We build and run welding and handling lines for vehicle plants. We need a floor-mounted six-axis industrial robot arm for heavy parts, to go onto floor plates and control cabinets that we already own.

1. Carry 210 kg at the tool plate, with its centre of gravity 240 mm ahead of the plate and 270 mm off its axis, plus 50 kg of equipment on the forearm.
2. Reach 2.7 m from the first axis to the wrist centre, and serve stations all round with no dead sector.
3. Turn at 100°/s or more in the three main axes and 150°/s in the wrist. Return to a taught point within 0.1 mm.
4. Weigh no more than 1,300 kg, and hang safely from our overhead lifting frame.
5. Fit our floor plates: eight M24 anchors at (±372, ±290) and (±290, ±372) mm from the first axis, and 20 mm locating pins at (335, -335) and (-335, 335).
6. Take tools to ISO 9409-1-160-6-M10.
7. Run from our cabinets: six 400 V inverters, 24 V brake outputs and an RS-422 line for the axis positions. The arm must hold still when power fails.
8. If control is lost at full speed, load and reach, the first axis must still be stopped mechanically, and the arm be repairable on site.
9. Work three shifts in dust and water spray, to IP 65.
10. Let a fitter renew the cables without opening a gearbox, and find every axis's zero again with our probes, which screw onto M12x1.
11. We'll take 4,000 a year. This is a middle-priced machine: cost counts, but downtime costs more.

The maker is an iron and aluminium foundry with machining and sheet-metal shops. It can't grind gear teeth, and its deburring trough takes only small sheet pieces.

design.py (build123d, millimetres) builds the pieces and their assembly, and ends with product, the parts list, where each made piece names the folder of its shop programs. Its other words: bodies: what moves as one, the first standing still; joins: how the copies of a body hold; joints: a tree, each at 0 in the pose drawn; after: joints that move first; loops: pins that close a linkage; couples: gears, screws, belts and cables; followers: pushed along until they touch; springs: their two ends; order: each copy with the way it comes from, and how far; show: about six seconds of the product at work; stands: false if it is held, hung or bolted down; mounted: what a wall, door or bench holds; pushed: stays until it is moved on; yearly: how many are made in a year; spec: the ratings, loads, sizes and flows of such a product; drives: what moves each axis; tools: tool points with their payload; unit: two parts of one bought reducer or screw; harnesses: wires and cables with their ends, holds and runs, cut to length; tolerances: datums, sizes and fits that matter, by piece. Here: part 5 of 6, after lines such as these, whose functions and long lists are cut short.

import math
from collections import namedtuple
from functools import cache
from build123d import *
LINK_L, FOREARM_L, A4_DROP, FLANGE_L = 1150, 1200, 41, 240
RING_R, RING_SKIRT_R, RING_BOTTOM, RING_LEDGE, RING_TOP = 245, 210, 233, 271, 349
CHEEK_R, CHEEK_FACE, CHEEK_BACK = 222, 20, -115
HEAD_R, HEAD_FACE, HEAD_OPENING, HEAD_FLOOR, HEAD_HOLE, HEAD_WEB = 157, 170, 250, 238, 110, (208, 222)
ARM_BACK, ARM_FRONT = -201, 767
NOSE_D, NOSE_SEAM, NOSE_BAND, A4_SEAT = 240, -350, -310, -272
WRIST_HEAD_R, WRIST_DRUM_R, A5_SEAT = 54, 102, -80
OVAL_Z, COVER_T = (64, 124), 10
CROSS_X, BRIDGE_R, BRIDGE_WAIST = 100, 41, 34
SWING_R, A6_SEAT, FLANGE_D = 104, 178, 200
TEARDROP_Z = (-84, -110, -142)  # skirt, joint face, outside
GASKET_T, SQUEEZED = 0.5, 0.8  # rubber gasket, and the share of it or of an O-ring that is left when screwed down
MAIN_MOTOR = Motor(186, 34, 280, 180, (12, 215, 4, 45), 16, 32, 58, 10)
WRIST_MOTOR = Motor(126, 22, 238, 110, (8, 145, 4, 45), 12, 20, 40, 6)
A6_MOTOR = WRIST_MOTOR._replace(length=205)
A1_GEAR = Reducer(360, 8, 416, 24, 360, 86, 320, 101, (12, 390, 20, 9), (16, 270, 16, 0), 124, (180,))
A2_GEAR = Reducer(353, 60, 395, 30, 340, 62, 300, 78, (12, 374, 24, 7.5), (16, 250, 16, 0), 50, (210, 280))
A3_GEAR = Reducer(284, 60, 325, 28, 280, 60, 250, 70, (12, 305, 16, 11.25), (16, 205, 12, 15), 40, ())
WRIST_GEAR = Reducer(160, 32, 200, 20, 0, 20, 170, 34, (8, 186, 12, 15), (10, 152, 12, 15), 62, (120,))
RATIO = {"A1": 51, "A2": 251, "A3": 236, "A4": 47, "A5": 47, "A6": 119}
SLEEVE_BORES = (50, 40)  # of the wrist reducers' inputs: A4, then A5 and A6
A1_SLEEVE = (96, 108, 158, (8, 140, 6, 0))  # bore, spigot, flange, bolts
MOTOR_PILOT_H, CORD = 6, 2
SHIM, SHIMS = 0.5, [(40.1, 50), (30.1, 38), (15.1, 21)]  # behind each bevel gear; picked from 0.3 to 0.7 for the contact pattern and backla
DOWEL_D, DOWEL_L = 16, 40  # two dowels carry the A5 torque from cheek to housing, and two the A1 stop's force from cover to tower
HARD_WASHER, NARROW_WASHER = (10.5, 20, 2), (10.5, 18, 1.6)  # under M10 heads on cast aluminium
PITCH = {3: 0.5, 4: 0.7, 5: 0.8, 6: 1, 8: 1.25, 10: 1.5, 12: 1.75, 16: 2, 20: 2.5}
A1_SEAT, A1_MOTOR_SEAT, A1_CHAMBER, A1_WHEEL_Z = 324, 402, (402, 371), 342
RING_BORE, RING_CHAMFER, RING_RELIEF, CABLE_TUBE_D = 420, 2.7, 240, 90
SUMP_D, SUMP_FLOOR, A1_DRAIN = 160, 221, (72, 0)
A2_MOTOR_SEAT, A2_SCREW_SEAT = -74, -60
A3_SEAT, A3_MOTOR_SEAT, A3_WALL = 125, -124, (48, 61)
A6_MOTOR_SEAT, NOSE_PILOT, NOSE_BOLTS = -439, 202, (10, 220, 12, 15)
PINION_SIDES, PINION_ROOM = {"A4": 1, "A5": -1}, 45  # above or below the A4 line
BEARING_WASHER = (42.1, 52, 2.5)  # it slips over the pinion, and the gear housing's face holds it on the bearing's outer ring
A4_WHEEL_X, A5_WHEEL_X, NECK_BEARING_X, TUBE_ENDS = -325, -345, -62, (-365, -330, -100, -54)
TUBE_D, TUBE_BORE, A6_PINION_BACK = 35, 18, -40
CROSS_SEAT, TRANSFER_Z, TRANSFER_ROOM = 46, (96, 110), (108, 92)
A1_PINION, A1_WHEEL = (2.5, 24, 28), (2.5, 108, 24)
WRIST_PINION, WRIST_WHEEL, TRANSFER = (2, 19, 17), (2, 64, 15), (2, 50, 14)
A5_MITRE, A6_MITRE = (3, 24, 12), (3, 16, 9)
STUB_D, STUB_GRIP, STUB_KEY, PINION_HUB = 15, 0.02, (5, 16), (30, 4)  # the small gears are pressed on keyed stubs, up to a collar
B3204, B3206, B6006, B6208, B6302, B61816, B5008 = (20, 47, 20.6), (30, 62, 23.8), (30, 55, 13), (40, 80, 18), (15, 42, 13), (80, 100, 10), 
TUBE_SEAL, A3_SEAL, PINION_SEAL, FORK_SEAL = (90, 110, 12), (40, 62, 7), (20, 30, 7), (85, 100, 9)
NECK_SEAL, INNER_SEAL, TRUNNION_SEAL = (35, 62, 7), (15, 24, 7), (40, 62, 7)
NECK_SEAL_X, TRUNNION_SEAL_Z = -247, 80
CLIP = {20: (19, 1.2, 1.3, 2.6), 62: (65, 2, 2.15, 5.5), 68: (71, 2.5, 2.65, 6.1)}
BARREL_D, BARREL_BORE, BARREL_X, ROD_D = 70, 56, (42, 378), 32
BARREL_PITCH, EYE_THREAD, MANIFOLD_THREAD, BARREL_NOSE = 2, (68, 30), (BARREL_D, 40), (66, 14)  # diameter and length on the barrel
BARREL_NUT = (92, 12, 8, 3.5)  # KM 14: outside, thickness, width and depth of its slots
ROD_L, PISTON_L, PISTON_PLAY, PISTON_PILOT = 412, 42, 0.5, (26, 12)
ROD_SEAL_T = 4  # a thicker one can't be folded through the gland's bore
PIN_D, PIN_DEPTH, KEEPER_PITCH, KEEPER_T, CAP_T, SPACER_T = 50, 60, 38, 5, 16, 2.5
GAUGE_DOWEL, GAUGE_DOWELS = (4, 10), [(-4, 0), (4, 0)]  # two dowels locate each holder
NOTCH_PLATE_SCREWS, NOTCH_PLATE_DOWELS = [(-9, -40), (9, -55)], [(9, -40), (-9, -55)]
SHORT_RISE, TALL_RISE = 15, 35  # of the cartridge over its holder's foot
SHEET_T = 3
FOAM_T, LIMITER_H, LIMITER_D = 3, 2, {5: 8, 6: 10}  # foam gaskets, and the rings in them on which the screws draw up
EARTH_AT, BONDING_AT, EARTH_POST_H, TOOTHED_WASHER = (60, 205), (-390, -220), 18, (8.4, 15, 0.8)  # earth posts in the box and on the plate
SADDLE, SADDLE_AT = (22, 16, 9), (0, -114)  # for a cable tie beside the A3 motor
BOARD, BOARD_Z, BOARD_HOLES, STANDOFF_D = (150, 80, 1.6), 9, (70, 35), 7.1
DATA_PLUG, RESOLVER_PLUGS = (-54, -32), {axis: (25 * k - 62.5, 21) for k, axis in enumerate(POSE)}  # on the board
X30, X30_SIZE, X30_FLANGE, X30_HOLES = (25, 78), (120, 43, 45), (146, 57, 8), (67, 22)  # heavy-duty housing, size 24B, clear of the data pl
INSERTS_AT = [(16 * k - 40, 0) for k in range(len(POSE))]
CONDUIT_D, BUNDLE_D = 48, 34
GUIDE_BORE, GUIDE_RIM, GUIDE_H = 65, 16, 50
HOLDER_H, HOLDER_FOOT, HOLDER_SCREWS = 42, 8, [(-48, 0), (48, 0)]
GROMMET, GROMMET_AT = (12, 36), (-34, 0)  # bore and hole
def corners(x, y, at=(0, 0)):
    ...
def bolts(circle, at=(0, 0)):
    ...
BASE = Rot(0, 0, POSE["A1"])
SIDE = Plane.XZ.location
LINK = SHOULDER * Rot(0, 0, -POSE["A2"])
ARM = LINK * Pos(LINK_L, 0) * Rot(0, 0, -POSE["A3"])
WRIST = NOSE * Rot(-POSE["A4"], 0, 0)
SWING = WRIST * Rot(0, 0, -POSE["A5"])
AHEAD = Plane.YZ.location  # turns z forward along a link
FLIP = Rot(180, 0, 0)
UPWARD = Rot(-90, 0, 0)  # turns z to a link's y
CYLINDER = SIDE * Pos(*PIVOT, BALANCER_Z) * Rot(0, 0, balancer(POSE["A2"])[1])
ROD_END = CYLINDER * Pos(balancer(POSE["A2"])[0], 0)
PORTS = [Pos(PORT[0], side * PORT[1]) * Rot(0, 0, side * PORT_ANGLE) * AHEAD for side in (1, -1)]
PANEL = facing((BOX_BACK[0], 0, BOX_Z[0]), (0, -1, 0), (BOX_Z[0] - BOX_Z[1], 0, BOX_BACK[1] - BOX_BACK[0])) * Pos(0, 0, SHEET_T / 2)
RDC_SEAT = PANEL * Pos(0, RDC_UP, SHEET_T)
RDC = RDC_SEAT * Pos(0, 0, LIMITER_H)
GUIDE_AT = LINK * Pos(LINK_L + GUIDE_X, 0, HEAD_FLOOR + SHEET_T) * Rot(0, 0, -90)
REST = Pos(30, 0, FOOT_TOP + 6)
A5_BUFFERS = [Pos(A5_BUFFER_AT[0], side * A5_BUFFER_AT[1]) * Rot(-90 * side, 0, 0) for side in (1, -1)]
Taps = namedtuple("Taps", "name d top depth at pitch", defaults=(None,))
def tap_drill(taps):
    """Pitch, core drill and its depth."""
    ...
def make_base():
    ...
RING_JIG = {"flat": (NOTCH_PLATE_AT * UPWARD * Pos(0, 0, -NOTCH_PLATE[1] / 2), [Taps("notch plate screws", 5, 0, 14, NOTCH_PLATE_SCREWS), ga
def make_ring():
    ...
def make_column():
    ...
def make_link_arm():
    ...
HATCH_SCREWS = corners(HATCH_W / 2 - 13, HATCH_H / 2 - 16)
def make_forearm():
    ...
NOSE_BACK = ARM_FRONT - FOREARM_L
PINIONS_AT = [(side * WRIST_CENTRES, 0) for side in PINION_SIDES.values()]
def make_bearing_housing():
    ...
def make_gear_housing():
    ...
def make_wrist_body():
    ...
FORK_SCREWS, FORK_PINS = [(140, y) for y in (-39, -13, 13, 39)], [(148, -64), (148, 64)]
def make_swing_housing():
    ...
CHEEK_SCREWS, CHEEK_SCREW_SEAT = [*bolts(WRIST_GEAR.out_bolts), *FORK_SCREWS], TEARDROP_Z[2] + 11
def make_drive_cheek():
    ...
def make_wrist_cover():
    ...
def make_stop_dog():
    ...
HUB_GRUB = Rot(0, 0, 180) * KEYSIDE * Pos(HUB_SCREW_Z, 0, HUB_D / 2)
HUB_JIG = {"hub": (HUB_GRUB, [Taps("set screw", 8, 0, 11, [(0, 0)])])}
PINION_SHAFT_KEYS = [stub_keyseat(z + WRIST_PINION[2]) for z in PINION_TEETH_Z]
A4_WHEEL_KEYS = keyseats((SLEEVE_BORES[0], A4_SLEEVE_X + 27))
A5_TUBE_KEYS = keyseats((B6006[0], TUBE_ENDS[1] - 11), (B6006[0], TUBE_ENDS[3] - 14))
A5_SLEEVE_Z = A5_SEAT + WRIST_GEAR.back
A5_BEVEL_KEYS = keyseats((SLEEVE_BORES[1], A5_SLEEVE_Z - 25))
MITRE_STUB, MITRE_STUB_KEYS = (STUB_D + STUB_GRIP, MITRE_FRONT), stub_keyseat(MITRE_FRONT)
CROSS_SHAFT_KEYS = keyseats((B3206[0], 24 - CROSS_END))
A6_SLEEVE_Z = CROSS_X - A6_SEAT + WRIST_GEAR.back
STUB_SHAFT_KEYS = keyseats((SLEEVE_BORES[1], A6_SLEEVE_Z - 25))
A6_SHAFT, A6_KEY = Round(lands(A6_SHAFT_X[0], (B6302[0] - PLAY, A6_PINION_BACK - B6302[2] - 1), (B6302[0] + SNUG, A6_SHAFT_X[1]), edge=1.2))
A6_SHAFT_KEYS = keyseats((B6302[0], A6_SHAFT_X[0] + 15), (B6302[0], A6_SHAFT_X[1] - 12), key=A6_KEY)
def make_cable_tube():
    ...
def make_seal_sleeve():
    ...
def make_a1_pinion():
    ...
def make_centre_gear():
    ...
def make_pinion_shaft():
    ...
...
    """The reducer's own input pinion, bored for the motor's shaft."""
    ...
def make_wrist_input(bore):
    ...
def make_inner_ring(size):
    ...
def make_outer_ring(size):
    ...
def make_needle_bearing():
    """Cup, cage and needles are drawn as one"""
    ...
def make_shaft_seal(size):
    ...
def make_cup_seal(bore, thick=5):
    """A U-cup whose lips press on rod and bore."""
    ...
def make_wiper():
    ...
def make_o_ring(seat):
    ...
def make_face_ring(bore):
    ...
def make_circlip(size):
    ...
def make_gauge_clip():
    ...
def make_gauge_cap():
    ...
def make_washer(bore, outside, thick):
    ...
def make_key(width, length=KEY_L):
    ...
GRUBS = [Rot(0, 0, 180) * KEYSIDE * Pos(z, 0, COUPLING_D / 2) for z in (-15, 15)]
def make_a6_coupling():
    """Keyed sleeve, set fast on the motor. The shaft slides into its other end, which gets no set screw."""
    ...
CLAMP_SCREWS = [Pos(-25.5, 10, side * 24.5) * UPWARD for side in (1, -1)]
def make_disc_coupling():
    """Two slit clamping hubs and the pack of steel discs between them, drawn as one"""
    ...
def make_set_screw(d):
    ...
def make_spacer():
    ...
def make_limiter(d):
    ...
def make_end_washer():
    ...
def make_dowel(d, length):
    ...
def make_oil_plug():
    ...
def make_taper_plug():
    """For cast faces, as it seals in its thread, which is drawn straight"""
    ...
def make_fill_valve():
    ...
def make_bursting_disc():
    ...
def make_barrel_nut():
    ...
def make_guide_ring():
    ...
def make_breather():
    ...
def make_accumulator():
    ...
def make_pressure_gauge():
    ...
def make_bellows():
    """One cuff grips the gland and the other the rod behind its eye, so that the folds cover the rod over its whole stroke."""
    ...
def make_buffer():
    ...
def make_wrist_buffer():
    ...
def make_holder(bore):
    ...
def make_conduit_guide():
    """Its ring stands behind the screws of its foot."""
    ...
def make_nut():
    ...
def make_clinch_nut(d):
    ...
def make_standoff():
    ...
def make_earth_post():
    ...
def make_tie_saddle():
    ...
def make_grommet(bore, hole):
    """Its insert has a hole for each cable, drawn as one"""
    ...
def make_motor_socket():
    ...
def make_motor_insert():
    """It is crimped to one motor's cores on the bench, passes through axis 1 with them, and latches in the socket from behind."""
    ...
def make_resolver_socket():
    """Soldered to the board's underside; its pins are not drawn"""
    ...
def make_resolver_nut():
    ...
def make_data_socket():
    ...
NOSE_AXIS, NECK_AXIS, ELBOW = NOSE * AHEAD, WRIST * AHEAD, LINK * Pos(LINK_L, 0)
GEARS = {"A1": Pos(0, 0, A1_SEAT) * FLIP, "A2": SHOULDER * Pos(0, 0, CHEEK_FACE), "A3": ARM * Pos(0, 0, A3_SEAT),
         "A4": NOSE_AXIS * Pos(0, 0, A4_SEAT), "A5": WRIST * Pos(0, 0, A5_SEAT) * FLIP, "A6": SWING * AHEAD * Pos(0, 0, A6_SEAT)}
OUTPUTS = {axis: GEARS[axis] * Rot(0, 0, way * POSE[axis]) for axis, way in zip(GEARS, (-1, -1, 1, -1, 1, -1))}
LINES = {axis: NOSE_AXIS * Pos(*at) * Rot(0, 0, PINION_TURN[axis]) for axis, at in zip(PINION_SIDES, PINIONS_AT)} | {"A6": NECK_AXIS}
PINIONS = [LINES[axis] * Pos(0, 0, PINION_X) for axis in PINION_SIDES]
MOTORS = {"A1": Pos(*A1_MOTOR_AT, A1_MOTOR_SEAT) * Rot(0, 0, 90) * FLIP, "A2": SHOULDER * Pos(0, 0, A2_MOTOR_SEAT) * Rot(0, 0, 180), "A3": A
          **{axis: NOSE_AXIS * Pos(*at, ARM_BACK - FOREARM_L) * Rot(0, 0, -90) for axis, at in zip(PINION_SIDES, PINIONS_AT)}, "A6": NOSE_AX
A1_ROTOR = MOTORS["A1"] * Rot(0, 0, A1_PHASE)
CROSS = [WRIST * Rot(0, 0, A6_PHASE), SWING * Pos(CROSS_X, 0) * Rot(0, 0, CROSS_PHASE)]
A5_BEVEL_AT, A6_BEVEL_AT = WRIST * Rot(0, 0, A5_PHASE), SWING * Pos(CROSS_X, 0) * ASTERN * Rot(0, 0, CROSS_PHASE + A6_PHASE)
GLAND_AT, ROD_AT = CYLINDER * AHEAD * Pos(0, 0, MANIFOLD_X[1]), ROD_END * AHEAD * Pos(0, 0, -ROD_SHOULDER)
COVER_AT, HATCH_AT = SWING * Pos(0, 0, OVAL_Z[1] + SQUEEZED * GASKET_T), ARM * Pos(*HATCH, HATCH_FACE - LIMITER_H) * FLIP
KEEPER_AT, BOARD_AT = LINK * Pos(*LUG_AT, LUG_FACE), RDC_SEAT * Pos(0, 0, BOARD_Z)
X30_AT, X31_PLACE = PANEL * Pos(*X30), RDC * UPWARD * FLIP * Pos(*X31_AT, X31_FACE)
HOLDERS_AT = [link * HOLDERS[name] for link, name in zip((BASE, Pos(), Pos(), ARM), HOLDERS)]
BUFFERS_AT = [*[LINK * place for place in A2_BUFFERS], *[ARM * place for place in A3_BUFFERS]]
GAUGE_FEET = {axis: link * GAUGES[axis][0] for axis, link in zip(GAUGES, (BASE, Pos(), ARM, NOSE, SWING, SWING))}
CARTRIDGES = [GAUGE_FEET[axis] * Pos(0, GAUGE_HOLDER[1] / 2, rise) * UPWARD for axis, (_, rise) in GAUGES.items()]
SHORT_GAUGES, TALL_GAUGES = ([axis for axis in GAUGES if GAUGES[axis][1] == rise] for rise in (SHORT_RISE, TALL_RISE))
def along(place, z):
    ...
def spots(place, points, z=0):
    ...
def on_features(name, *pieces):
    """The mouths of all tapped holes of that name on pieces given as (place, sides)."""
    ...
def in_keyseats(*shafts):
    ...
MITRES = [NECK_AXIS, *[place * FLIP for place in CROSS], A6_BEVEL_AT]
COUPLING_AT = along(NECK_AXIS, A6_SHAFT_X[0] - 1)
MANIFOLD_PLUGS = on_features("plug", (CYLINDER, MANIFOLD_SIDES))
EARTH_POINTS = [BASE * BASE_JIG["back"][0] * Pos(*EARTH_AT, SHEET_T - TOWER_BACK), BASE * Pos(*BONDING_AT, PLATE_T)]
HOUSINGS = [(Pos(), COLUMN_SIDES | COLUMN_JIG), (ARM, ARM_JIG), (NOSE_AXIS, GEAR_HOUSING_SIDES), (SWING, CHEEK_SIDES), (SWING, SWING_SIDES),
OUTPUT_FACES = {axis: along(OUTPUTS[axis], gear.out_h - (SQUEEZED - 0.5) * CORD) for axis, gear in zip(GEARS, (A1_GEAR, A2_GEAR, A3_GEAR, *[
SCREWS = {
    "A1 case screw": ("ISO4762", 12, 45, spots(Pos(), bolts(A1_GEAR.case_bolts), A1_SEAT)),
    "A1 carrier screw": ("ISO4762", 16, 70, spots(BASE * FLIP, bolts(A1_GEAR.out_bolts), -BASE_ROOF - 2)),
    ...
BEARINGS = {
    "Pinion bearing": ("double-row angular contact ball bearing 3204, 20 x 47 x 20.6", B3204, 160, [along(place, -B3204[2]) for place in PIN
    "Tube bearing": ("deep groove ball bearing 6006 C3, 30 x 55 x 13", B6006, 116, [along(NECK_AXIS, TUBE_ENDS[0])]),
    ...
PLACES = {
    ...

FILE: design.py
    "Gauge dowel": [at for foot, points in (*[(foot, GAUGE_DOWELS) for foot in GAUGE_FEET.values()], (RING_JIG["flat"][0], NOTCH_PLATE_DOWELS)) for at in spots(foot, points, -GAUGE_DOWEL[1] / 2)],
    **{f"Gauge {name}": [along(place, z) for place in CARTRIDGES] for name, z in (("spring", SPRING_SEAT), ("clip", -CARTRIDGE_L - GAUGE_CLIP[2]), ("cap", CARTRIDGE_TOP))},
    "Elbow cover": [along(ELBOW, HEAD_FLOOR)], "Hatch": [HATCH_AT], "Conduit bracket": [AHEAD], "Conduit rest": [LINK * REST * UPWARD.inverse()],
    "Box frame": [BASE * SIDE], "Box hood": [BASE * PANEL], "Left box cover": [BASE * PANEL * UPWARD], "Right box cover": [BASE * PANEL * UPWARD],
    "Board box": [BASE * RDC], "Converter board": [BASE * BOARD_AT], "Standoff": spots(BASE * RDC_SEAT, corners(*BOARD_HOLES)),
    "Hatch gasket": [along(HATCH_AT, -LIMITER_H)], "Hatch spacer": spots(HATCH_AT, HATCH_SCREWS, -LIMITER_H), "Box gasket": [BASE * RDC_SEAT], "Box spacer": spots(BASE * RDC_SEAT, RDC_SCREWS),
    "Main stator": [MOTORS["A1"], MOTORS["A2"], MOTORS["A3"]], "Main rotor": [A1_ROTOR, MOTORS["A2"], MOTORS["A3"]],
    "Wrist stator": [MOTORS["A4"], MOTORS["A5"]], "Wrist rotor": [along(LINES[axis], ARM_BACK - FOREARM_L) for axis in PINION_SIDES],
    "A6 stator": [MOTORS["A6"]], "A6 rotor": [along(NECK_AXIS, A6_MOTOR_SEAT)],
    **{f"{axis} case": [GEARS[axis]] for axis in GEARS}, **{f"{axis} carrier": [OUTPUTS[axis]] for axis in GEARS},
    "A1 input": [GEARS["A1"]], "A2 input": [GEARS["A2"] * Rot(0, 0, 180)], "A3 input": [GEARS["A3"]], "A4 input": [GEARS["A4"]],
    "A5 input": [along(A5_BEVEL_AT, A5_SEAT) * FLIP], "A6 input": [along(A6_BEVEL_AT, CROSS_X - A6_SEAT) * FLIP],
    "A6 coupling": [COUPLING_AT], "Set screw": [COUPLING_AT * GRUBS[0]],
    "Hub screw": [rotor * HUB_GRUB for rotor in (A1_ROTOR, MOTORS["A2"], MOTORS["A3"])], "Spacer": [along(ROD_END, -BEARING_FACE - SPACER_T)],
    "Key": in_keyseats((NOSE_AXIS, A4_WHEEL_KEYS), (NECK_AXIS, A5_TUBE_KEYS), (A5_BEVEL_AT, A5_BEVEL_KEYS), *[(place * FLIP, CROSS_SHAFT_KEYS) for place in CROSS], (A6_BEVEL_AT, STUB_SHAFT_KEYS)),
    "Small key": in_keyseats((NECK_AXIS, A6_SHAFT_KEYS)), "Short key": in_keyseats(*zip(PINIONS, PINION_SHAFT_KEYS), *[(place, MITRE_STUB_KEYS) for place in MITRES[1:]]),
    "Large shim": [along(NECK_AXIS, NECK_BEARING_X), along(A5_BEVEL_AT, A5_SLEEVE_Z), along(A6_BEVEL_AT, A6_SLEEVE_Z)],
    "Shim": [*[along(place, CROSS_SEAT - SHIM) for place in CROSS], along(NECK_AXIS, TUBE_ENDS[0] + B6006[2])], "Small shim": [along(NECK_AXIS, A6_PINION_BACK)],
    "Cheek washer": spots(SWING * FLIP, CHEEK_SCREWS, -CHEEK_SCREW_SEAT - HARD_WASHER[2]), "Wrist washer": spots(NOSE_AXIS, bolts(NOSE_BOLTS), A4_SEAT),
    "Shaft circlip": [along(place, -B3204[2] - CLIP[20][1]) for place in PINIONS], "Bearing washer": PINIONS,
    "Cross circlip": [along(place, CROSS_SEAT + B3206[2]) for place in CROSS], "Eye circlip": [along(CYLINDER, BEARING_FACE)],
    "End washer": [along(place, TRANSFER_Z[1]) for place in CROSS], "Dowel": spots(SWING, FORK_PINS, TEARDROP_Z[1] - DOWEL_L / 2),
    "Tube seal": [Pos(0, 0, SUMP_FLOOR - TUBE_SEAL[2])], "Input seal": [along(ARM, A3_WALL[1] - A3_SEAL[2] - 1)],
    "Pinion seal": spots(NOSE_AXIS, PINIONS_AT, NOSE_BACK), "Fork seal": [along(SWING, OVAL_Z[0] + 3)],
    "Neck seal": [along(NECK_AXIS, NECK_SEAL_X + NECK_SEAL[2]) * FLIP], "Inner seal": [along(NECK_AXIS, TUBE_ENDS[0] + 1 + INNER_SEAL[2]) * FLIP], "Trunnion seal": [along(WRIST, TRUNNION_SEAL_Z)],
    "Barrel O-ring": [along(CYLINDER * AHEAD, BARREL_RING_X)],
    "Rod seal": [along(GLAND_AT, GLAND.grooves[1][2]) * FLIP], "Piston seal": [along(ROD_AT, PISTON.grooves[0][1] - ROD_L)], "Gland O-ring": [along(GLAND_AT, -8)],
    "Piston O-ring": [along(ROD_AT, PISTON_RING_Z)], "Wiper": [GLAND_AT], "Breather": on_features("breather", (CYLINDER, CYLINDER_EYE_JIG)),
    "A1 O-ring": [along(GEARS["A1"], seal_z(A1_GEAR))], "A2 O-ring": [along(GEARS["A2"], seal_z(A2_GEAR))], "A3 O-ring": [along(GEARS["A3"], seal_z(A3_GEAR))],
    "Wrist O-ring": [along(GEARS[axis], seal_z(WRIST_GEAR)) for axis in ("A4", "A5", "A6")],
    "A1 face O-ring": [OUTPUT_FACES["A1"]], "A2 inner O-ring": [OUTPUT_FACES["A2"]], "A2 outer O-ring": [OUTPUT_FACES["A2"]],
    "Wrist face O-ring": [OUTPUT_FACES[axis] for axis in ("A4", "A5", "A6")], "Column O-ring": [Pos(0, 0, RING_TOP - SQUEEZED * CORD / 2)],
    "Main motor O-ring": [along(MOTORS[axis], 3) for axis in ("A1", "A2", "A3")], "Wrist motor O-ring": [along(MOTORS[axis], 3) for axis in ("A4", "A5", "A6")],
    "Oil plug": [*on_features("oil plug", *HOUSINGS), MANIFOLD_PLUGS[0]], "Bursting disc": MANIFOLD_PLUGS[1:], "Fill valve": on_features("fill valve", (CYLINDER, MANIFOLD_SIDES)),
    "Taper plug": on_features("taper plug", *HOUSINGS),
    "Accumulator": [CYLINDER * place for place in PORTS], "Pressure gauge": on_features("gauge", (CYLINDER, MANIFOLD_SIDES)), "Bellows": [GLAND_AT],
    "Buffer": BUFFERS_AT, "Wrist buffer": [WRIST * place for place in A5_BUFFERS], "Cable clamp": HOLDERS_AT[:2], "Conduit holder": HOLDERS_AT[2:], "Grommet": [HATCH_AT * Pos(*GROMMET_AT)],
    "Conduit guide": [GUIDE_AT], "Holder nut": spots(HOLDERS_AT[0] * FLIP, HOLDER_SCREWS, SHEET_T), "Tie saddle": spots(ARM * FLIP, [SADDLE_AT], -A3_MOTOR_SEAT),
    "Motor socket": [BASE * X30_AT], "Motor insert": spots(BASE * X30_AT, INSERTS_AT), "Data socket": [BASE * X31_PLACE],
    "Hood nut": [place * FLIP for place in spots(BASE * PANEL, HOOD_SCREWS, -SHEET_T)], "Box nut": [place * FLIP for place in spots(BASE * RDC_SEAT, RDC_SCREWS, -SHEET_T)],
    **{f"Resolver {name}": [place * FLIP for place in spots(BASE * RDC_SEAT, RESOLVER_PLUGS.values(), z)] for name, z in (("socket", 0), ("nut", -SHEET_T))},
    "Toothed washer": EARTH_POINTS, "Earth post": [along(place, TOOTHED_WASHER[2]) for place in EARTH_POINTS],
    **{f"{name} {ring}": row[3] for name, row in BEARINGS.items() for ring in ("inner", "outer")},
    **{name: row[3] for name, row in SCREWS.items()},
}


def placed(name, shape):
    return [place * shape for place in PLACES[name]]


def screwed(name):
    return placed(name, make_screw(*SCREWS[name][:3]))


if __name__ == "__main__":
    assembly = Compound(children=[
        *placed("Base", make_base()),  # Base
        *placed("Ring", make_ring()),  # Ring
        *placed("Column", make_column()),  # Column
        *placed("Link arm", make_link_arm()),  # Link arm
        *placed("Forearm", make_forearm()),  # Forearm
        *placed("Bearing housing", make_bearing_housing()),  # Bearing housing
        *placed("Gear housing", make_gear_housing()),  # Gear housing
        *placed("Wrist body", make_wrist_body()),  # Wrist body
        *placed("Seal sleeve", make_seal_sleeve()),  # Seal sleeve
        *placed("Swing housing", make_swing_housing()),  # Swing housing
        *placed("Drive cheek", make_drive_cheek()),  # Drive cheek
        *placed("Wrist cover", make_wrist_cover()),  # Wrist cover
        *placed("Cover gasket", make_cover_gasket()),  # Cover gasket
        *placed("Tool flange", make_tool_flange()),  # Tool flange
        *placed("Stop dog", make_stop_dog()),  # Stop dog
        *placed("Trailing stop", make_trailing_stop()),  # Trailing stop
        *placed("Stop sleeve", make_stop_sleeve()),  # Stop sleeve
        *placed("Stop cover", make_stop_cover()),  # Stop cover
        *placed("Stop link", make_stop_link()),  # Stop link
        *placed("Cable tube", make_cable_tube()),  # Cable tube
        *placed("Cable tray", make_cable_tray()),  # Cable tray
        *placed("Centre gear", make_centre_gear()),  # Centre gear
        *placed("A1 pinion", make_a1_pinion()),  # A1 pinion
        *placed("Drive shaft", make_drive_shaft()),  # Drive shaft
        *placed("A6 shaft", make_a6_shaft()),  # A6 shaft
        *placed("Spline hub", make_spline_hub()),  # Spline hub
        *placed("Pinion shaft", make_pinion_shaft()),  # Pinion shaft
        *placed("Short pinion shaft", make_short_pinion_shaft()),  # Short pinion shaft
        *placed("A4 wheel", make_a4_wheel()),  # A4 wheel
        *placed("A5 wheel", make_a5_wheel()),  # A5 wheel
        *placed("A5 tube", make_a5_tube()),  # A5 tube
        *placed("A5 pinion", make_a5_pinion()),  # A5 pinion
        *placed("A5 bevel", make_a5_bevel()),  # A5 bevel
        *placed("Wrist pinion", make_wrist_pinion()),  # Wrist pinion
        *placed("Mitre gear", make_mitre_gear()),  # Mitre gear
        *placed("Cross shaft", make_cross_shaft()),  # Cross shaft
        *placed("Transfer gear", make_transfer_gear()),  # Transfer gear
        *placed("Stub shaft", make_stub_shaft()),  # Stub shaft
        *placed("Cylinder eye", make_cylinder_eye()),  # Cylinder eye
        *placed("Barrel", make_barrel()),  # Barrel
        *placed("Manifold", make_manifold()),  # Manifold
        *placed("Gland", make_gland()),  # Gland
        *placed("Piston rod", make_piston_rod()),  # Piston rod
        *placed("Piston", make_piston()),  # Piston
        *placed("Rod eye", make_rod_eye()),  # Rod eye
        *placed("Pivot pin", make_pivot_pin()),  # Pivot pin
        *placed("Pivot cap", make_pivot_cap()),  # Pivot cap
        *placed("Rod pin", make_rod_pin()),  # Rod pin
        *placed("Keeper", make_keeper()),  # Keeper
        *placed("Gauge cartridge", make_gauge_cartridge()),  # Gauge cartridge
        *placed("Gauge pin", make_gauge_pin()),  # Gauge pin
        *placed("Gauge spring", make_gauge_spring()),  # Gauge spring
        *placed("Short gauge holder", make_short_gauge_holder()),  # Short gauge holder
        *placed("Tall gauge holder", make_tall_gauge_holder()),  # Tall gauge holder
        *placed("Notch plate", make_notch_plate()),  # Notch plate
        *placed("Elbow cover", make_elbow_cover()),  # Elbow cover
        *placed("Hatch", make_hatch()),  # Hatch
        *placed("Hatch gasket", make_hatch_gasket()),  # Hatch gasket
        *placed("Conduit bracket", make_conduit_bracket()),  # Conduit bracket
        *placed("Conduit rest", make_conduit_rest()),  # Conduit rest
        *placed("Box frame", make_box_frame()),  # Box frame
        *placed("Box hood", make_box_hood()),  # Box hood
        *placed("Left box cover", make_left_box_cover()),  # Left box cover
        *placed("Right box cover", make_right_box_cover()),  # Right box cover
        *placed("Board box", make_board_box()),  # Board box
        *placed("Box gasket", make_box_gasket()),  # Box gasket
        *placed("Converter board", make_converter_board()),  # Converter board
        *placed("A1 input", make_a1_input()),  # A1 input
        *placed("End washer", make_end_washer()),  # End washer
        *placed("Set screw", make_set_screw(6)),  # Set screw
        *placed("Hub screw", make_set_screw(8)),  # Hub screw
        *placed("Spacer", make_spacer()),  # Spacer
        *placed("Large shim", make_washer(*SHIMS[0], SHIM)),  # Large shim
        *placed("Shim", make_washer(*SHIMS[1], SHIM)),  # Shim
        *placed("Small shim", make_washer(*SHIMS[2], SHIM)),  # Small shim
        *placed("Cheek washer", make_washer(*HARD_WASHER)),  # Cheek washer
        *placed("Wrist washer", make_washer(*NARROW_WASHER)),  # Wrist washer
        *placed("Toothed washer", make_washer(*TOOTHED_WASHER)),  # Toothed washer
        *placed("Earth post", make_earth_post()),  # Earth post
        *placed("Gauge clip", make_gauge_clip()),  # Gauge clip
        *placed("Gauge cap", make_gauge_cap()),  # Gauge cap
        *placed("Hatch spacer", make_limiter(6)),  # Hatch spacer
        *placed("Box spacer", make_limiter(5)),  # Box spacer
        *placed("Dowel", make_dowel(DOWEL_D, DOWEL_L)),  # Dowel
        *placed("Stop dowel", make_dowel(DOWEL_D, DOWEL_L)),  # Stop dowel
        *placed("Gauge dowel", make_dowel(*GAUGE_DOWEL)),  # Gauge dowel
        *placed("Oil plug", make_oil_plug()),  # Oil plug
        *placed("Taper plug", make_taper_plug()),  # Taper plug
        *placed("Fill valve", make_fill_valve()),  # Fill valve
        *placed("Bursting disc", make_bursting_disc()),  # Bursting disc
        *placed("Barrel nut", make_barrel_nut()),  # Barrel nut
        *placed("Guide ring", make_guide_ring()),  # Guide ring
        *placed("Breather", make_breather()),  # Breather
        *placed("Accumulator", make_accumulator()),  # Accumulator
        *placed("Pressure gauge", make_pressure_gauge()),  # Pressure gauge
        *placed("Bellows", make_bellows()),  # Bellows
        *placed("Buffer", make_buffer()),  # Buffer
        *placed("Wrist buffer", make_wrist_buffer()),  # Wrist buffer
        *placed("Cable clamp", make_holder(BUNDLE_D)),  # Cable clamp
        *placed("Conduit holder", make_holder(CONDUIT_D)),  # Conduit holder
        *placed("Conduit guide", make_conduit_guide()),  # Conduit guide
        *placed("Holder nut", make_nut()),  # Holder nut
        *placed("Hood nut", make_clinch_nut(6)),  # Hood nut
        *placed("Box nut", make_clinch_nut(5)),  # Box nut
        *placed("Standoff", make_standoff()),  # Standoff
        *placed("Tie saddle", make_tie_saddle()),  # Tie saddle
        *placed("Grommet", make_grommet(*GROMMET)),  # Grommet
        *placed("Resolver socket", make_resolver_socket()),  # Resolver socket
        *placed("Resolver nut", make_resolver_nut()),  # Resolver nut
        *placed("Motor socket", make_motor_socket()),  # Motor socket
        *placed("Motor insert", make_motor_insert()),  # Motor insert
        *placed("Data socket", make_data_socket()),  # Data socket
        *placed("Main stator", make_motor_stator(MAIN_MOTOR)),  # Main stator
        *placed("Main rotor", make_motor_rotor(MAIN_MOTOR)),  # Main rotor
        *placed("Wrist stator", make_motor_stator(WRIST_MOTOR)),  # Wrist stator
        *placed("Wrist rotor", make_motor_rotor(WRIST_MOTOR)),  # Wrist rotor
        *placed("A6 stator", make_motor_stator(A6_MOTOR)),  # A6 stator
        *placed("A6 rotor", make_motor_rotor(A6_MOTOR)),  # A6 rotor
        *placed("A1 case", make_reducer_case(A1_GEAR)),  # A1 case
        *placed("A1 carrier", make_reducer_carrier(A1_GEAR)),  # A1 carrier
        *placed("A2 case", make_reducer_case(A2_GEAR)),  # A2 case
        *placed("A2 carrier", make_reducer_carrier(A2_GEAR)),  # A2 carrier
        *placed("A3 case", make_reducer_case(A3_GEAR)),  # A3 case
        *placed("A3 carrier", make_reducer_carrier(A3_GEAR)),  # A3 carrier
        *placed("A4 case", make_reducer_case(WRIST_GEAR)),  # A4 case
        *placed("A4 carrier", make_reducer_carrier(WRIST_GEAR)),  # A4 carrier
        *placed("A5 case", make_reducer_case(WRIST_GEAR)),  # A5 case
        *placed("A5 carrier", make_reducer_carrier(WRIST_GEAR)),  # A5 carrier
        *placed("A6 case", make_reducer_case(WRIST_GEAR)),  # A6 case
        *placed("A6 carrier", make_reducer_carrier(WRIST_GEAR)),  # A6 carrier
        *placed("A2 input", make_input_gear(A2_GEAR, A2_MOTOR_SEAT - CHEEK_FACE)),  # A2 input
        *placed("A3 input", make_input_gear(A3_GEAR, A3_MOTOR_SEAT - A3_SEAT)),  # A3 input
        *placed("A4 input", make_wrist_input(SLEEVE_BORES[0])),  # A4 input
        *placed("A5 input", make_wrist_input(SLEEVE_BORES[1])),  # A5 input
        *placed("A6 input", make_wrist_input(SLEEVE_BORES[1])),  # A6 input
        *placed("A6 coupling", make_a6_coupling()),  # A6 coupling
        *placed("Disc coupling", make_disc_coupling()),  # Disc coupling
        *placed("Key", make_key(6)),  # Key
        *placed("Small key", make_key(A6_KEY)),  # Small key
        *placed("Short key", make_key(*STUB_KEY)),  # Short key
        *placed("Shaft circlip", make_circlip(20)),  # Shaft circlip
        *placed("Bearing washer", make_washer(*BEARING_WASHER)),  # Bearing washer
        *placed("Cross circlip", make_circlip(62)),  # Cross circlip
        *placed("Eye circlip", make_circlip(68)),  # Eye circlip
        *placed("Tube seal", make_shaft_seal(TUBE_SEAL)),  # Tube seal
        *placed("Input seal", make_shaft_seal(A3_SEAL)),  # Input seal
        *placed("Pinion seal", make_shaft_seal(PINION_SEAL)),  # Pinion seal
        *placed("Fork seal", make_shaft_seal(FORK_SEAL)),  # Fork seal
        *placed("Neck seal", make_shaft_seal(NECK_SEAL)),  # Neck seal
        *placed("Inner seal", make_shaft_seal(INNER_SEAL)),  # Inner seal
        *placed("Trunnion seal", make_shaft_seal(TRUNNION_SEAL)),  # Trunnion seal
        *placed("Rod seal", make_cup_seal(ROD_D, ROD_SEAL_T)),  # Rod seal
        *placed("Piston seal", make_cup_seal(BARREL_BORE - 10)),  # Piston seal
        *placed("Wiper", make_wiper()),  # Wiper
        *placed("Piston O-ring", make_o_ring(PISTON_PILOT[0])),  # Piston O-ring
        *placed("Gland O-ring", make_o_ring(BARREL_BORE)),  # Gland O-ring
        *placed("Barrel O-ring", make_o_ring(BARREL_NOSE[0])),  # Barrel O-ring
        *placed("A1 O-ring", make_o_ring(A1_GEAR.pilot)),  # A1 O-ring
        *placed("A2 O-ring", make_o_ring(A2_GEAR.pilot)),  # A2 O-ring
        *placed("A3 O-ring", make_o_ring(A3_GEAR.pilot)),  # A3 O-ring

        *placed("Wrist O-ring", make_o_ring(WRIST_GEAR.pilot)),  # Wrist O-ring
        *placed("Main motor O-ring", make_o_ring(MAIN_MOTOR.pilot)),  # Main motor O-ring
        *placed("Wrist motor O-ring", make_o_ring(WRIST_MOTOR.pilot)),  # Wrist motor O-ring
        *placed("A1 face O-ring", make_face_ring(A1_GEAR.face_rings[0])),  # A1 face O-ring
        *placed("A2 inner O-ring", make_face_ring(A2_GEAR.face_rings[0])),  # A2 inner O-ring
        *placed("A2 outer O-ring", make_face_ring(A2_GEAR.face_rings[1])),  # A2 outer O-ring
        *placed("Wrist face O-ring", make_face_ring(WRIST_GEAR.face_rings[0])),  # Wrist face O-ring
        *placed("Column O-ring", make_face_ring(RING_BORE - 0.5)),  # Column O-ring
        *placed("Needle bearing", make_needle_bearing()),  # Needle bearing
        *placed("Pinion bearing inner", make_inner_ring(B3204)),  # Pinion bearing inner
        *placed("Pinion bearing outer", make_outer_ring(B3204)),  # Pinion bearing outer
        *placed("Tube bearing inner", make_inner_ring(B6006)),  # Tube bearing inner
        *placed("Tube bearing outer", make_outer_ring(B6006)),  # Tube bearing outer
        *placed("Neck bearing inner", make_inner_ring(B6208)),  # Neck bearing inner
        *placed("Neck bearing outer", make_outer_ring(B6208)),  # Neck bearing outer
        *placed("Shaft bearing inner", make_inner_ring(B6302)),  # Shaft bearing inner
        *placed("Shaft bearing outer", make_outer_ring(B6302)),  # Shaft bearing outer
        *placed("Cross bearing inner", make_inner_ring(B3206)),  # Cross bearing inner
        *placed("Cross bearing outer", make_outer_ring(B3206)),  # Cross bearing outer
        *placed("Fork bearing inner", make_inner_ring(B61816)),  # Fork bearing inner
        *placed("Fork bearing outer", make_outer_ring(B61816)),  # Fork bearing outer
        *placed("Eye bearing inner", make_inner_ring(B5008)),  # Eye bearing inner
        *placed("Eye bearing outer", make_outer_ring(B5008)),  # Eye bearing outer
        *screwed("A1 case screw"),  # A1 case screw
        *screwed("A1 carrier screw"),  # A1 carrier screw
        *screwed("Centre gear screw"),  # Centre gear screw
        *screwed("Ring screw"),  # Ring screw
        *screwed("Dog screw"),  # Dog screw
        *screwed("Stop cover screw"),  # Stop cover screw
        *screwed("Stop link screw"),  # Stop link screw
        *screwed("Notch plate screw"),  # Notch plate screw
        *screwed("A2 case screw"),  # A2 case screw
        *screwed("A2 carrier screw"),  # A2 carrier screw
        *screwed("A3 case screw"),  # A3 case screw
        *screwed("A3 carrier screw"),  # A3 carrier screw
        *screwed("Main motor screw"),  # Main motor screw
        *screwed("A3 motor screw"),  # A3 motor screw
        *screwed("Wrist motor screw"),  # Wrist motor screw
        *screwed("Coupling screw"),  # Coupling screw
        *screwed("Wrist screw"),  # Wrist screw
        *screwed("Housing screw"),  # Housing screw
        *screwed("Wrist case screw"),  # Wrist case screw
        *screwed("A4 carrier screw"),  # A4 carrier screw
        *screwed("A5 carrier screw"),  # A5 carrier screw
        *screwed("A6 carrier screw"),  # A6 carrier screw
        *screwed("Fork screw"),  # Fork screw
        *screwed("Cover screw"),  # Cover screw
        *screwed("End screw"),  # End screw
        *screwed("Gland screw"),  # Gland screw
        *screwed("Cap screw"),  # Cap screw
        *screwed("Keeper screw"),  # Keeper screw
        *screwed("Buffer screw"),  # Buffer screw
        *screwed("Holder screw"),  # Holder screw
        *screwed("Elbow cover screw"),  # Elbow cover screw
        *screwed("Rest screw"),  # Rest screw
        *screwed("Hatch screw"),  # Hatch screw
        *screwed("Bracket screw"),  # Bracket screw
        *screwed("Frame screw"),  # Frame screw
        *screwed("Earth screw"),  # Earth screw
        *screwed("Saddle screw"),  # Saddle screw
        *screwed("Hood screw"),  # Hood screw
        *screwed("Socket screw"),  # Socket screw
        *screwed("Board box screw"),  # Board box screw
        *screwed("Board screw"),  # Board screw
        *screwed("Box cover screw"),  # Box cover screw
        *screwed("Tray screw"),  # Tray screw
        *screwed("Short gauge screw"),  # Short gauge screw
        *screwed("Tall gauge screw"),  # Tall gauge screw
    ])


def copies(*names):
    """Copies by name: all of a piece, one ("Key-3") or a run of them ("Key-3:5")."""
    out = []
    for name in names:
        piece, _, run = (name, "", f"1:{len(PLACES[name])}") if name in PLACES else name.rpartition("-")
        out += [name] if name[0] == "@" else [f"{piece}-{k}" for k in range(int(run.split(":")[0]), int(run.split(":")[-1]) + 1)]
    return out


def point(place, *at):
    return [round(v, 3) for v in (place * Pos(*at)).position]


def way(place, *to):
    return [round(v, 6) for v in (place * Pos(*(to or (0, 0, 1)))).position - place.position]


def thread(d, z0, z1, at=(0, 0), male=False, pitch=None):
    return {"male": male, "d": d, "pitch": pitch or PITCH[d], "from": [*at, z0], "to": [*at, z1]}


def tapped(*sides):
    return [{"male": False, "d": f.d, "pitch": tap_drill(f)[0], "from": point(place, *at, f.top), "to": point(place, *at, f.top - f.depth)}
            for side in sides for place, features in side.values() for f in features if isinstance(f, Taps) for at in f.at]


def bought(name, grams, finish="bright steel", material="steel", **more):
    return {"bought": name, "material": material, "finish": finish, "grams": grams, **more}


ORANGE, BLACK, STEEL, RUBBER = "#f2641e paint", "#1b1c20 paint", "bright steel", "black rubber"
MADE = [
    ("ductile iron", BLACK, "Base", "Stop cover"),
    ("ductile iron", ORANGE, "Ring", "Column", "Link arm", "Wrist body", "Swing housing"),
    ("alloy steel 42CrMo4", ORANGE, "Stop dog"),  # forged, quenched and tempered
    ("aluminium A356", ORANGE, "Forearm", "Gear housing", "Drive cheek", "Wrist cover"),
    ("aluminium 6061-T6", ORANGE, "Bearing housing"),
    ("aluminium A356", "light grey paint", "Board box"),
    ("case-hardening steel 16MnCr5", STEEL, "Pinion shaft", "Short pinion shaft", "Spline hub", "A5 pinion", "A5 bevel", "Seal sleeve"),
    ("alloy steel 42CrMo4", STEEL, "A6 shaft", "A5 tube", "Cross shaft", "Stub shaft", "Pivot pin", "Rod pin"),
    ("alloy steel 42CrMo4", "blackened steel", "Tool flange", "Trailing stop", "Rod eye"),
    ("alloy steel 42CrMo4", "chrome", "Piston rod"),
    ("structural steel S355", BLACK, "Cylinder eye", "Barrel", "Manifold"),
    ("structural steel S355", "blackened steel", "Cable tube", "Pivot cap"),
    ("structural steel S355", STEEL, "Drive shaft"),
    ("mild steel S235", "blackened steel", "Short gauge holder", "Tall gauge holder", "Notch plate"),
    ("cast iron", "cast iron", "Gland", "Piston"),
    ("stainless steel 303", "stainless steel", "Gauge cartridge"),
    ("stainless steel 420", "stainless steel", "Gauge pin"),
    ("stainless steel 304", "stainless steel", "Gauge spring"),
    ("stainless steel 304", BLACK, "Stop link"),
    ("mild steel S235", BLACK, "Keeper", "Conduit bracket", "Conduit rest", "Box frame", "Box hood", "Left box cover", "Right box cover", "Cable tray"),
    ("mild steel S235", ORANGE, "Elbow cover", "Hatch"),
    ("rubber NBR", RUBBER, "Cover gasket", "Stop sleeve"),
    ("foam", RUBBER, "Hatch gasket", "Box gasket"),  # closed-cell EPDM
    ("FR4", "green", "Converter board"),
]
PLANNED_THREADS = {
    "Gauge cartridge": [thread(10, -2, -CARTRIDGE_L, male=True, pitch=1), thread(12, CARTRIDGE_HEX[2] + 2, CARTRIDGE_TOP, male=True, pitch=1)],
    "Short gauge holder": tapped(gauge_holder_jig(SHORT_RISE)), "Tall gauge holder": tapped(gauge_holder_jig(TALL_RISE)), "Rod eye": tapped(ROD_EYE_SIDES),
    "Barrel": [thread(EYE_THREAD[0], BARREL_X[0], BARREL_STEPS[0] - THREAD_RELIEF, male=True, pitch=BARREL_PITCH),
               thread(MANIFOLD_THREAD[0], BARREL_STEPS[1], BARREL_STEPS[1] - MANIFOLD_THREAD[1], male=True, pitch=BARREL_PITCH)],
    **{name: tapped({"socket": (socket.place, [Taps("barrel", socket.d, 0, socket.deep - THREAD_RELIEF, [(0, 0)], BARREL_PITCH)])})
       for name, socket in (("Cylinder eye", EYE_SOCKET), ("Manifold", MANIFOLD_SOCKET))},
    "Piston": [thread(ROD_THREAD[0], -PISTON_PILOT[1] - 1, -PISTON_L, pitch=ROD_THREAD[1])],
    "Piston rod": [thread(ROD_THREAD[0], z, z + side * ROD_THREAD[2], male=True, pitch=ROD_THREAD[1]) for z, side in ((0, 1), (PILOT_END, -1))],
}
pieces = {name: {"folder": name.lower().replace(" ", "_"), "material": material, "finish": finish} | ({"threads": PLANNED_THREADS[name]} if name in PLANNED_THREADS else {})
          for material, finish, *names in MADE for name in names}
# The motors are wound for speed: at each axis's top speed their EMF is under 375 V. They give their rated power without end, and twice that through a move.
for name, rating, stator, rotor in (("Main", "5.5 kW at 3000 rpm, 30 N m and 24 A at a stand, 76 V per 1000 rpm", 17500, 6500),
                                    ("Wrist", "3 kW at 3000 rpm, 12 N m and 10.4 A at a stand, 70 V per 1000 rpm", 8500, 3000),
                                    ("A6", "2.4 kW at 3000 rpm, 10 N m and 8 A at a stand, 76 V per 1000 rpm", 7200, 2400)):
    motor = f"AC servo motor 400 V, {rating}, 5500 rpm at most, with 24 V spring brake, resolver and shaft seal"
    pieces |= {f"{name} stator": bought(motor, stator, BLACK, "aluminium"), f"{name} rotor": bought(motor, rotor)}
for axis, gear, torque, grams in (("A1", A1_GEAR, 4900, (23000, 53000, 5000)), ("A2", A2_GEAR, 7000, (30000, 60000, 1200)), ("A3", A3_GEAR, 4900, (18000, 40000, 2900)),
                                  ("A4", WRIST_GEAR, 1300, (4200, 5800, 600)), ("A5", WRIST_GEAR, 1300, (4200, 5800, 900)), ("A6", WRIST_GEAR, 1100, (4200, 5800, 900))):
    unit = f"{'hollow ' * (axis in ('A1', 'A4'))}cycloidal reducer {gear.flange}, {RATIO[axis]} to 1, {torque} N m, with angular contact main bearings, input bearings and output seal"
    pieces |= {f"{axis} {part}": bought(unit, mass, ORANGE if part == "case" else STEEL) for part, mass in zip(("case", "carrier", "input"), grams)}
    if gear is A2_GEAR:
        pieces["A2 case"]["threads"] = [thread(gear.case_bolts[0], 0, gear.thick, at) for at in bolts(gear.case_bolts)]
    else:
        pieces[f"{axis} carrier"]["threads"] = [thread(gear.out_bolts[0], gear.out_h, gear.out_h - 2 * gear.out_bolts[0], at) for at in bolts(gear.out_bolts)]
pieces["A1 input"]["threads"] = [thread(8, A1_SEAT - A1_WHEEL_Z, -2, at) for at in bolts(A1_SLEEVE[3])]
for axis, seat in (("A2", A2_MOTOR_SEAT - CHEEK_FACE), ("A3", A3_MOTOR_SEAT - A3_SEAT)):
    pieces[f"{axis} input"]["threads"] = tapped({"hub": (Pos(0, 0, seat) * HUB_GRUB, HUB_JIG["hub"][1])})
for name, kind, (module, teeth, face), hub, grams in (
        ("A1 pinion", "spur", A1_PINION, "bore 32 with keyway and set screw", 550), ("Centre gear", "spur", A1_WHEEL, "bore 108 with six screw holes", 8900),
        ("Wrist pinion", "spur", WRIST_PINION, "bore 15 with keyway", 140), ("A4 wheel", "spur", WRIST_WHEEL, "hollow hub 50 with keyseat", 1700),
        ("A5 wheel", "spur", WRIST_WHEEL, "bore 30 with keyway", 1500), ("Transfer gear", "spur", TRANSFER, "bore 30 with keyway, ground hub 40", 880),
        ("Mitre gear", "mitre", A6_MITRE, "bore 15 with keyway", 120)):
    pieces[name] = bought(f"ground {kind} gear, module {module}, {teeth} teeth, {face} wide, case-hardened, quality 6, {hub}", grams, material="hardened steel")
pieces["A1 pinion"]["threads"] = tapped(HUB_JIG)
PAINTED_OVER = ("Ring screw", "Dog screw", "Wrist screw", "Wrist case screw", "A4 carrier screw", "A5 carrier screw", "Fork screw", "Cover screw")
pieces |= {name: {"bought": f"{standard} M{d}x{length}"} | ({"finish": ORANGE} if name in PAINTED_OVER else {}) for name, (standard, d, length, _) in SCREWS.items()}
pieces |= {f"{name} {ring}": bought(sold, grams / 2) for name, (sold, _, grams, _) in BEARINGS.items() for ring in ("inner", "outer")}
pieces |= {f"{name} seal": bought("rotary shaft seal {} x {} x {}, type A, FKM".format(*size), size[1] / 3, RUBBER, "rubber FKM")
           for name, size in (("Tube", TUBE_SEAL), ("Input", A3_SEAL), ("Pinion", PINION_SEAL), ("Fork", FORK_SEAL), ("Neck", NECK_SEAL), ("Inner", INNER_SEAL), ("Trunnion", TRUNNION_SEAL))}
pieces |= {f"{name} O-ring": bought(f"O-ring {seat - 2 * CORD} x {CORD}, NBR 70", seat / 80, RUBBER, "rubber NBR")
           for name, seat in (("Gland", BARREL_BORE), ("Barrel", BARREL_NOSE[0]), ("Piston", PISTON_PILOT[0]), ("A1", A1_GEAR.pilot), ("A2", A2_GEAR.pilot), ("A3", A3_GEAR.pilot), ("Wrist", WRIST_GEAR.pilot),
                              ("Main motor", MAIN_MOTOR.pilot), ("Wrist motor", WRIST_MOTOR.pilot), ("Column", RING_BORE))}
pieces |= {f"{name} O-ring": bought(f"O-ring {bore} x {CORD}, NBR 70", bore / 80, RUBBER, "rubber NBR")
           for name, bore in zip(("A1 face", "A2 inner", "A2 outer", "Wrist face"), A1_GEAR.face_rings + A2_GEAR.face_rings + WRIST_GEAR.face_rings)}
pieces |= {f"{name} circlip": bought(f"{'shaft circlip DIN 471' if name == 'Shaft' else 'bore circlip DIN 472'} {size} x {CLIP[size][1]}, groove {CLIP[size][0]} x {CLIP[size][2]}",
                                     grams, "blackened spring steel", "spring steel", flexible=True)
           for name, size, grams in (("Shaft", 20, 1.3), ("Cross", 62, 11), ("Eye", 68, 16))}
GRUB_THREADS = tapped({k: (place, [Taps("set screw", 6, 0, 6, [(0, 0)])]) for k, place in enumerate(GRUBS)})
pieces |= {
    "A6 coupling": bought("sleeve coupling, bores 20 and 15 with keyways, 60 N m", 240, "blackened steel", threads=GRUB_THREADS),
    "Disc coupling": bought("single disc coupling 69 x 69, backlash-free, clamping hubs, bores 20 with keyway and 35, 60 N m, 10000 rpm", 490, "aluminium", "aluminium",
                            threads=tapped({k: (head, [Taps("clamp screw", 8, -11, 20, [(0, 0)])]) for k, head in enumerate(CLAMP_SCREWS)})),
    "Set screw": {"bought": "ISO4026 M6x6"},
    "Hub screw": {"bought": "ISO4026 M8x8"},
    "Spacer": bought("support washer DIN 988 S 40 x 50 x 2.5", 14, material="spring steel"),
    "Bearing washer": bought("support washer DIN 988 S 42 x 52 x 2.5", 14.5, material="spring steel"),
    **{name: bought(f"shim ring {bore:.0f} x {outside} x {SHIM}", grams, material="spring steel") for name, (bore, outside), grams in zip(("Large shim", "Shim", "Small shim"), SHIMS, (2.7, 1.7, 0.7))},
    "Cheek washer": {"bought": "ISO7089 M10", "finish": ORANGE},  # 300 HV
    "Wrist washer": bought("narrow washer ISO 7092, 10.5 x 18 x 1.6, 300 HV", 2.1, ORANGE),
    "Toothed washer": bought("serrated lock washer DIN 6798 A 8.4 x 15 x 0.8", 0.7, "zinc steel", "spring steel"),
    "Earth post": bought("hexagon earth post M8, 13 across, 18 long, male and female", 20, "nickel", "brass", threads=[thread(8, 0, -14, male=True), thread(8, EARTH_POST_H, EARTH_POST_H - 14)]),
    "Needle bearing": bought("drawn cup needle bearing HK2012, 20 x 26 x 12", 14),
    "Gauge clip": {"bought": "DIN6799 3.2"},
    "Gauge cap": bought("screw cap M12x1", 0.8, "black plastic", "PA6", threads=[thread(12, -6, 0, pitch=1)]),
    "Hatch spacer": bought("steel spacer 6.3 x 10 x 2", 0.7, "zinc steel"),
    "Box spacer": bought("steel spacer 5.3 x 8 x 2", 0.4, "zinc steel"),
    "Key": bought("parallel key DIN6885 A 6 x 6 x 20, steel C45", 5.3, material="steel C45"),
    "Small key": bought("parallel key DIN6885 A 5 x 5 x 20, steel C45", 3.7, material="steel C45"),
    "Short key": bought("parallel key DIN6885 A 5 x 5 x 16, steel C45", 2.9, material="steel C45"),
    "End washer": bought("shaft end washer 8.4 x 40 x 3", 28, "zinc steel"),
    "Dowel": {"bought": f"ISO2338 {DOWEL_D}x{DOWEL_L}"},
    "Stop dowel": bought(f"hardened dowel pin {DOWEL_D} m6 x {DOWEL_L}, steel, ISO 8734", 62),
    "Gauge dowel": {"bought": "ISO2338 {}x{}".format(*GAUGE_DOWEL)},
    "Guide ring": bought("split piston guide ring 53 x 56 x 9.5, bronze-filled PTFE", 7, "brown plastic", "PTFE", flexible=True),
    "Barrel nut": bought("slotted lock nut KM 14, DIN 981, M70x2, 92 x 12", 240, "blackened steel", threads=[thread(MANIFOLD_THREAD[0], 0, BARREL_NUT[1], pitch=BARREL_PITCH)]),
    "Bursting disc": bought("bursting disc screw M16x1.5 with seal, reverse-acting, 350 bar", 42, "zinc steel", threads=[thread(16, 0, -12, male=True, pitch=1.5)]),
    "Rod seal": bought("hydraulic rod seal 32 x 40 x 8, u-cup, 400 bar", 3.1, "blue", "polyurethane rubber"),
    "Piston seal": bought("hydraulic piston seal 46 x 56 x 8, u-cup, 400 bar", 5.4, "blue", "polyurethane rubber"),
    "Wiper": bought("hydraulic rod wiper 32 x 40 x 4 / 7", 2.6, "blue", "polyurethane rubber"),
    "Breather": bought("sintered bronze breather filter M8x1", 8, "brass", "brass", threads=[thread(8, 0, -6, male=True, pitch=1)]),
    "Oil plug": bought("screw plug DIN908 M16x1.5 with bonded seal", 22, "zinc steel", threads=[thread(16, 0, -12, male=True, pitch=1.5)]),
    "Taper plug": bought("taper plug DIN906 M16x1.5, coated with sealant", 12, "zinc steel", threads=[thread(16, 0, -10, male=True, pitch=1.5)]),
    "Fill valve": bought("test and fill coupling M16x1.5 with seal and cap, 630 bar", 70, "zinc steel", threads=[thread(16, 0, -12, male=True, pitch=1.5)]),
    "Accumulator": bought("diaphragm accumulator 0.75 l, 350 bar, nitrogen, M18x1.5 with seal", 3600, BLACK, threads=[thread(18, 0, -12, male=True, pitch=1.5)]),
    "Pressure gauge": bought("pressure gauge 63, 0 to 400 bar, back entry M12x1.5 with seal", 190, "white paint", threads=[thread(12, 0, -11, male=True, pitch=1.5)]),
    "Bellows": bought("rod bellows 112, 90 to 340 long, cuffs 88 and 32, each with a band clip", 260, RUBBER, "rubber CR"),
    "Buffer": bought("polyurethane stop block 40 x 34 x 30", 42, "white plastic", "polyurethane"),
    "Wrist buffer": bought("polyurethane stop pad 16 x 5 with stud M4", 2, "white plastic", "polyurethane", threads=[thread(4, 0, -5, male=True)]),
    "Cable clamp": bought(f"hinged cable clamp {BUNDLE_D} with rubber lining", 80, "black plastic", "PA6"),
    "Conduit holder": bought("hinged conduit clamp NW 36", 90, "black plastic", "PA6"),
    "Conduit guide": bought(f"hinged glide ring for conduit, bore {GUIDE_BORE}, with foot", 140, "black plastic", "PA6"),
    "Holder nut": {"bought": "ISO4032 M8"},
    "Hood nut": {"bought": "CLINCH M6"},
    "Box nut": {"bought": "CLINCH M5"},
    "Standoff": bought("blind self-clinching standoff M4 x 12", 3, "zinc steel", threads=[thread(4, BOARD_Z, BOARD_Z - 8)]),
    "Tie saddle": bought("screw-on cable tie mount 22 x 16", 2, "black plastic", "PA6"),
    "Grommet": bought("split cable grommet {} x {}".format(*GROMMET), 17, RUBBER, "rubber EPDM"),
    "Resolver socket": bought("circular connector M12 A, 8 pins, screened, panel, rear mount with seal, for circuit boards", 20, "nickel", "brass", threads=[thread(16, 0, 10, male=True, pitch=1.5)]),
    "Resolver nut": bought("thin panel nut M16x1.5, hexagon 19, 2.8 thick", 2.6, "nickel", "brass", threads=[thread(16, 0, 2.8, pitch=1.5)]),
    "Motor socket": bought("heavy-duty connector 24B, IP 65 bulkhead housing with a frame for six inserts and an earth terminal, 690 V", 330, "grey paint", "aluminium",
                           threads=[thread(4, 0, -X30_FLANGE[2], at) for at in corners(*X30_HOLES)]),
    "Motor insert": bought("clip-in insert for a heavy-duty connector, six crimp contacts with wire seals, 690 V 40 A", 45, "light grey plastic", "PC"),
    "Data socket": bought("panel connector M12, 8 pins, M16x1.5, 30 V 2 A", 25, "nickel", "brass", threads=[thread(16, 0, -9, male=True, pitch=1.5)]),
}


def gauge(axis):
    """An axis's gauge holder, its screws and dowels, and the fixed parts of its cartridge."""
    kind, axes = ("Short", SHORT_GAUGES) if axis in SHORT_GAUGES else ("Tall", TALL_GAUGES)
    k, n = axes.index(axis) + 1, int(axis[1])
    return [f"{kind} gauge holder-{k}", f"{kind} gauge screw-{2 * k - 1}:{2 * k}", f"Gauge dowel-{2 * n - 1}:{2 * n}", *[f"Gauge {part}-{n}" for part in ("cartridge", "spring", "cap")]]


bodies = {
    "base": copies("Base"),
    "trailing stop": copies("Trailing stop", "Stop sleeve"),
    "column": copies("Column", "Ring", "Column O-ring", "A1 case", "A1 O-ring", "A1 case screw", "Ring screw", "Stop dog", "Dog screw", "Cable tube", "Main stator-1:2",
                     "Main motor O-ring-1:2", "Main motor screw", "A2 case", "A2 O-ring", "A2 case screw", "Pivot pin", "Pivot cap", "Cap screw", "Eye bearing inner-1",
                     "Conduit bracket", "Bracket screw", "Cable clamp-2", "Conduit holder-1", "Holder screw-3:6", "Oil plug-1:2", "Taper plug-1", *gauge("A2"),
                     "Notch plate", "Notch plate screw", "Gauge dowel-13:14"),
    "A1 input": copies("A1 input", "Centre gear", "Centre gear screw"),
    "A1 rotor": copies("Main rotor-1", "A1 pinion", "Hub screw-1"),
    "A2 rotor": copies("Main rotor-2", "A2 input", "Hub screw-2"),
    "link": copies("Link arm", "A2 carrier", "A2 carrier screw", "A3 carrier", "A3 carrier screw", "Elbow cover", "Elbow cover screw", "Rod pin", "Keeper", "Keeper screw",
                   "Eye bearing inner-2", "Spacer", "Buffer-1:2", "Buffer screw-1:2", "Conduit rest", "Rest screw", "Conduit guide", "Holder screw-9:10", "A2 inner O-ring", "A2 outer O-ring"),
    "cylinder": copies("Cylinder eye", "Barrel", "Manifold", "Gland", "Gland screw", "Gland O-ring", "Rod seal", "Bellows", "Accumulator", "Pressure gauge", "Fill valve", "Oil plug-8",
                       "Eye bearing outer-1", "Eye circlip", "Wiper", "Breather", "Barrel nut", "Barrel O-ring", "Bursting disc"),
    "rod": copies("Piston rod", "Piston", "Piston seal", "Guide ring", "Piston O-ring", "Rod eye", "Eye bearing outer-2"),
    "forearm": copies("Forearm", "A3 case", "A3 O-ring", "A3 case screw", "Input seal", "Main stator-3", "Main motor O-ring-3", "A3 motor screw", "Wrist stator", "A6 stator",
                      "Wrist motor O-ring", "Wrist motor screw", "Bearing housing", "Gear housing", "Housing screw", "Wrist screw", "Wrist washer", "A4 case", "Wrist O-ring-1", "Wrist case screw-1:12",
                      "Pinion bearing outer", "Needle bearing", "Bearing washer", "Pinion seal", "Tube bearing outer", "Buffer-3:4", "Buffer screw-3:4", "Conduit holder-2", "Holder screw-7:8",
                      "Hatch", "Hatch gasket", "Hatch spacer", "Hatch screw", "Grommet", "Tie saddle", "Saddle screw", "Taper plug-2", "Oil plug-3:4", *gauge("A3"), *gauge("A4")),
    "A3 rotor": copies("Main rotor-3", "A3 input", "Hub screw-3"),
    "A4 rotor": copies("Wrist rotor-1", "Disc coupling-1", "Coupling screw-1:2", "Drive shaft-1", "Spline hub-1", "Pinion shaft", "Wrist pinion-1", "Short key-1", "Pinion bearing inner-1", "Shaft circlip-1"),
    "A4 input": copies("A4 input", "A4 wheel", "Key-1"),
    "A5 rotor": copies("Wrist rotor-2", "Disc coupling-2", "Coupling screw-3:4", "Drive shaft-2", "Spline hub-2", "Short pinion shaft", "Wrist pinion-2", "Short key-2", "Pinion bearing inner-2", "Shaft circlip-2"),
    "A6 rotor": copies("A6 rotor", "A6 coupling", "Set screw", "A6 shaft", "Small key", "Small shim", "Mitre gear-1", "Shaft bearing inner"),
    "wrist": copies("Wrist body", "A4 carrier", "A4 carrier screw", "Neck bearing outer", "A5 case", "Wrist O-ring-2", "Wrist case screw-13:24", "Cross bearing outer-1",
                    "Cross circlip-1", "Fork bearing inner", "Seal sleeve", "Wrist buffer", "Wrist face O-ring-1", "Neck seal", "Trunnion seal", "Taper plug-3"),
    "A5 tube": copies("A5 tube", "A5 pinion", "Key-2:3", "Large shim-1", "Shim-3", "Tube bearing inner", "Neck bearing inner", "Shaft bearing outer", "Inner seal"),
    "A5 wheel": copies("A5 wheel"),
    "A5 input": copies("A5 input", "A5 bevel", "Key-4", "Large shim-2"),
    "first cross shaft": copies("Cross shaft-1", "Mitre gear-2", "Short key-3", "Key-5", "Shim-1", "Cross bearing inner-1", "End washer-1", "End screw-1"),
    "transfer gear": copies("Transfer gear-1"),
    "swing": copies("Swing housing", "Drive cheek", "Dowel", "Fork screw", "Cheek washer", "A5 carrier", "A5 carrier screw", "Fork bearing outer", "Fork seal", "Cross bearing outer-2", "Cross circlip-2",
                    "Wrist cover", "Cover gasket", "Cover screw", "A6 case", "Wrist O-ring-3", "Wrist case screw-25:36", "Oil plug-5:6", "Wrist face O-ring-2", *gauge("A5"), *gauge("A6")),
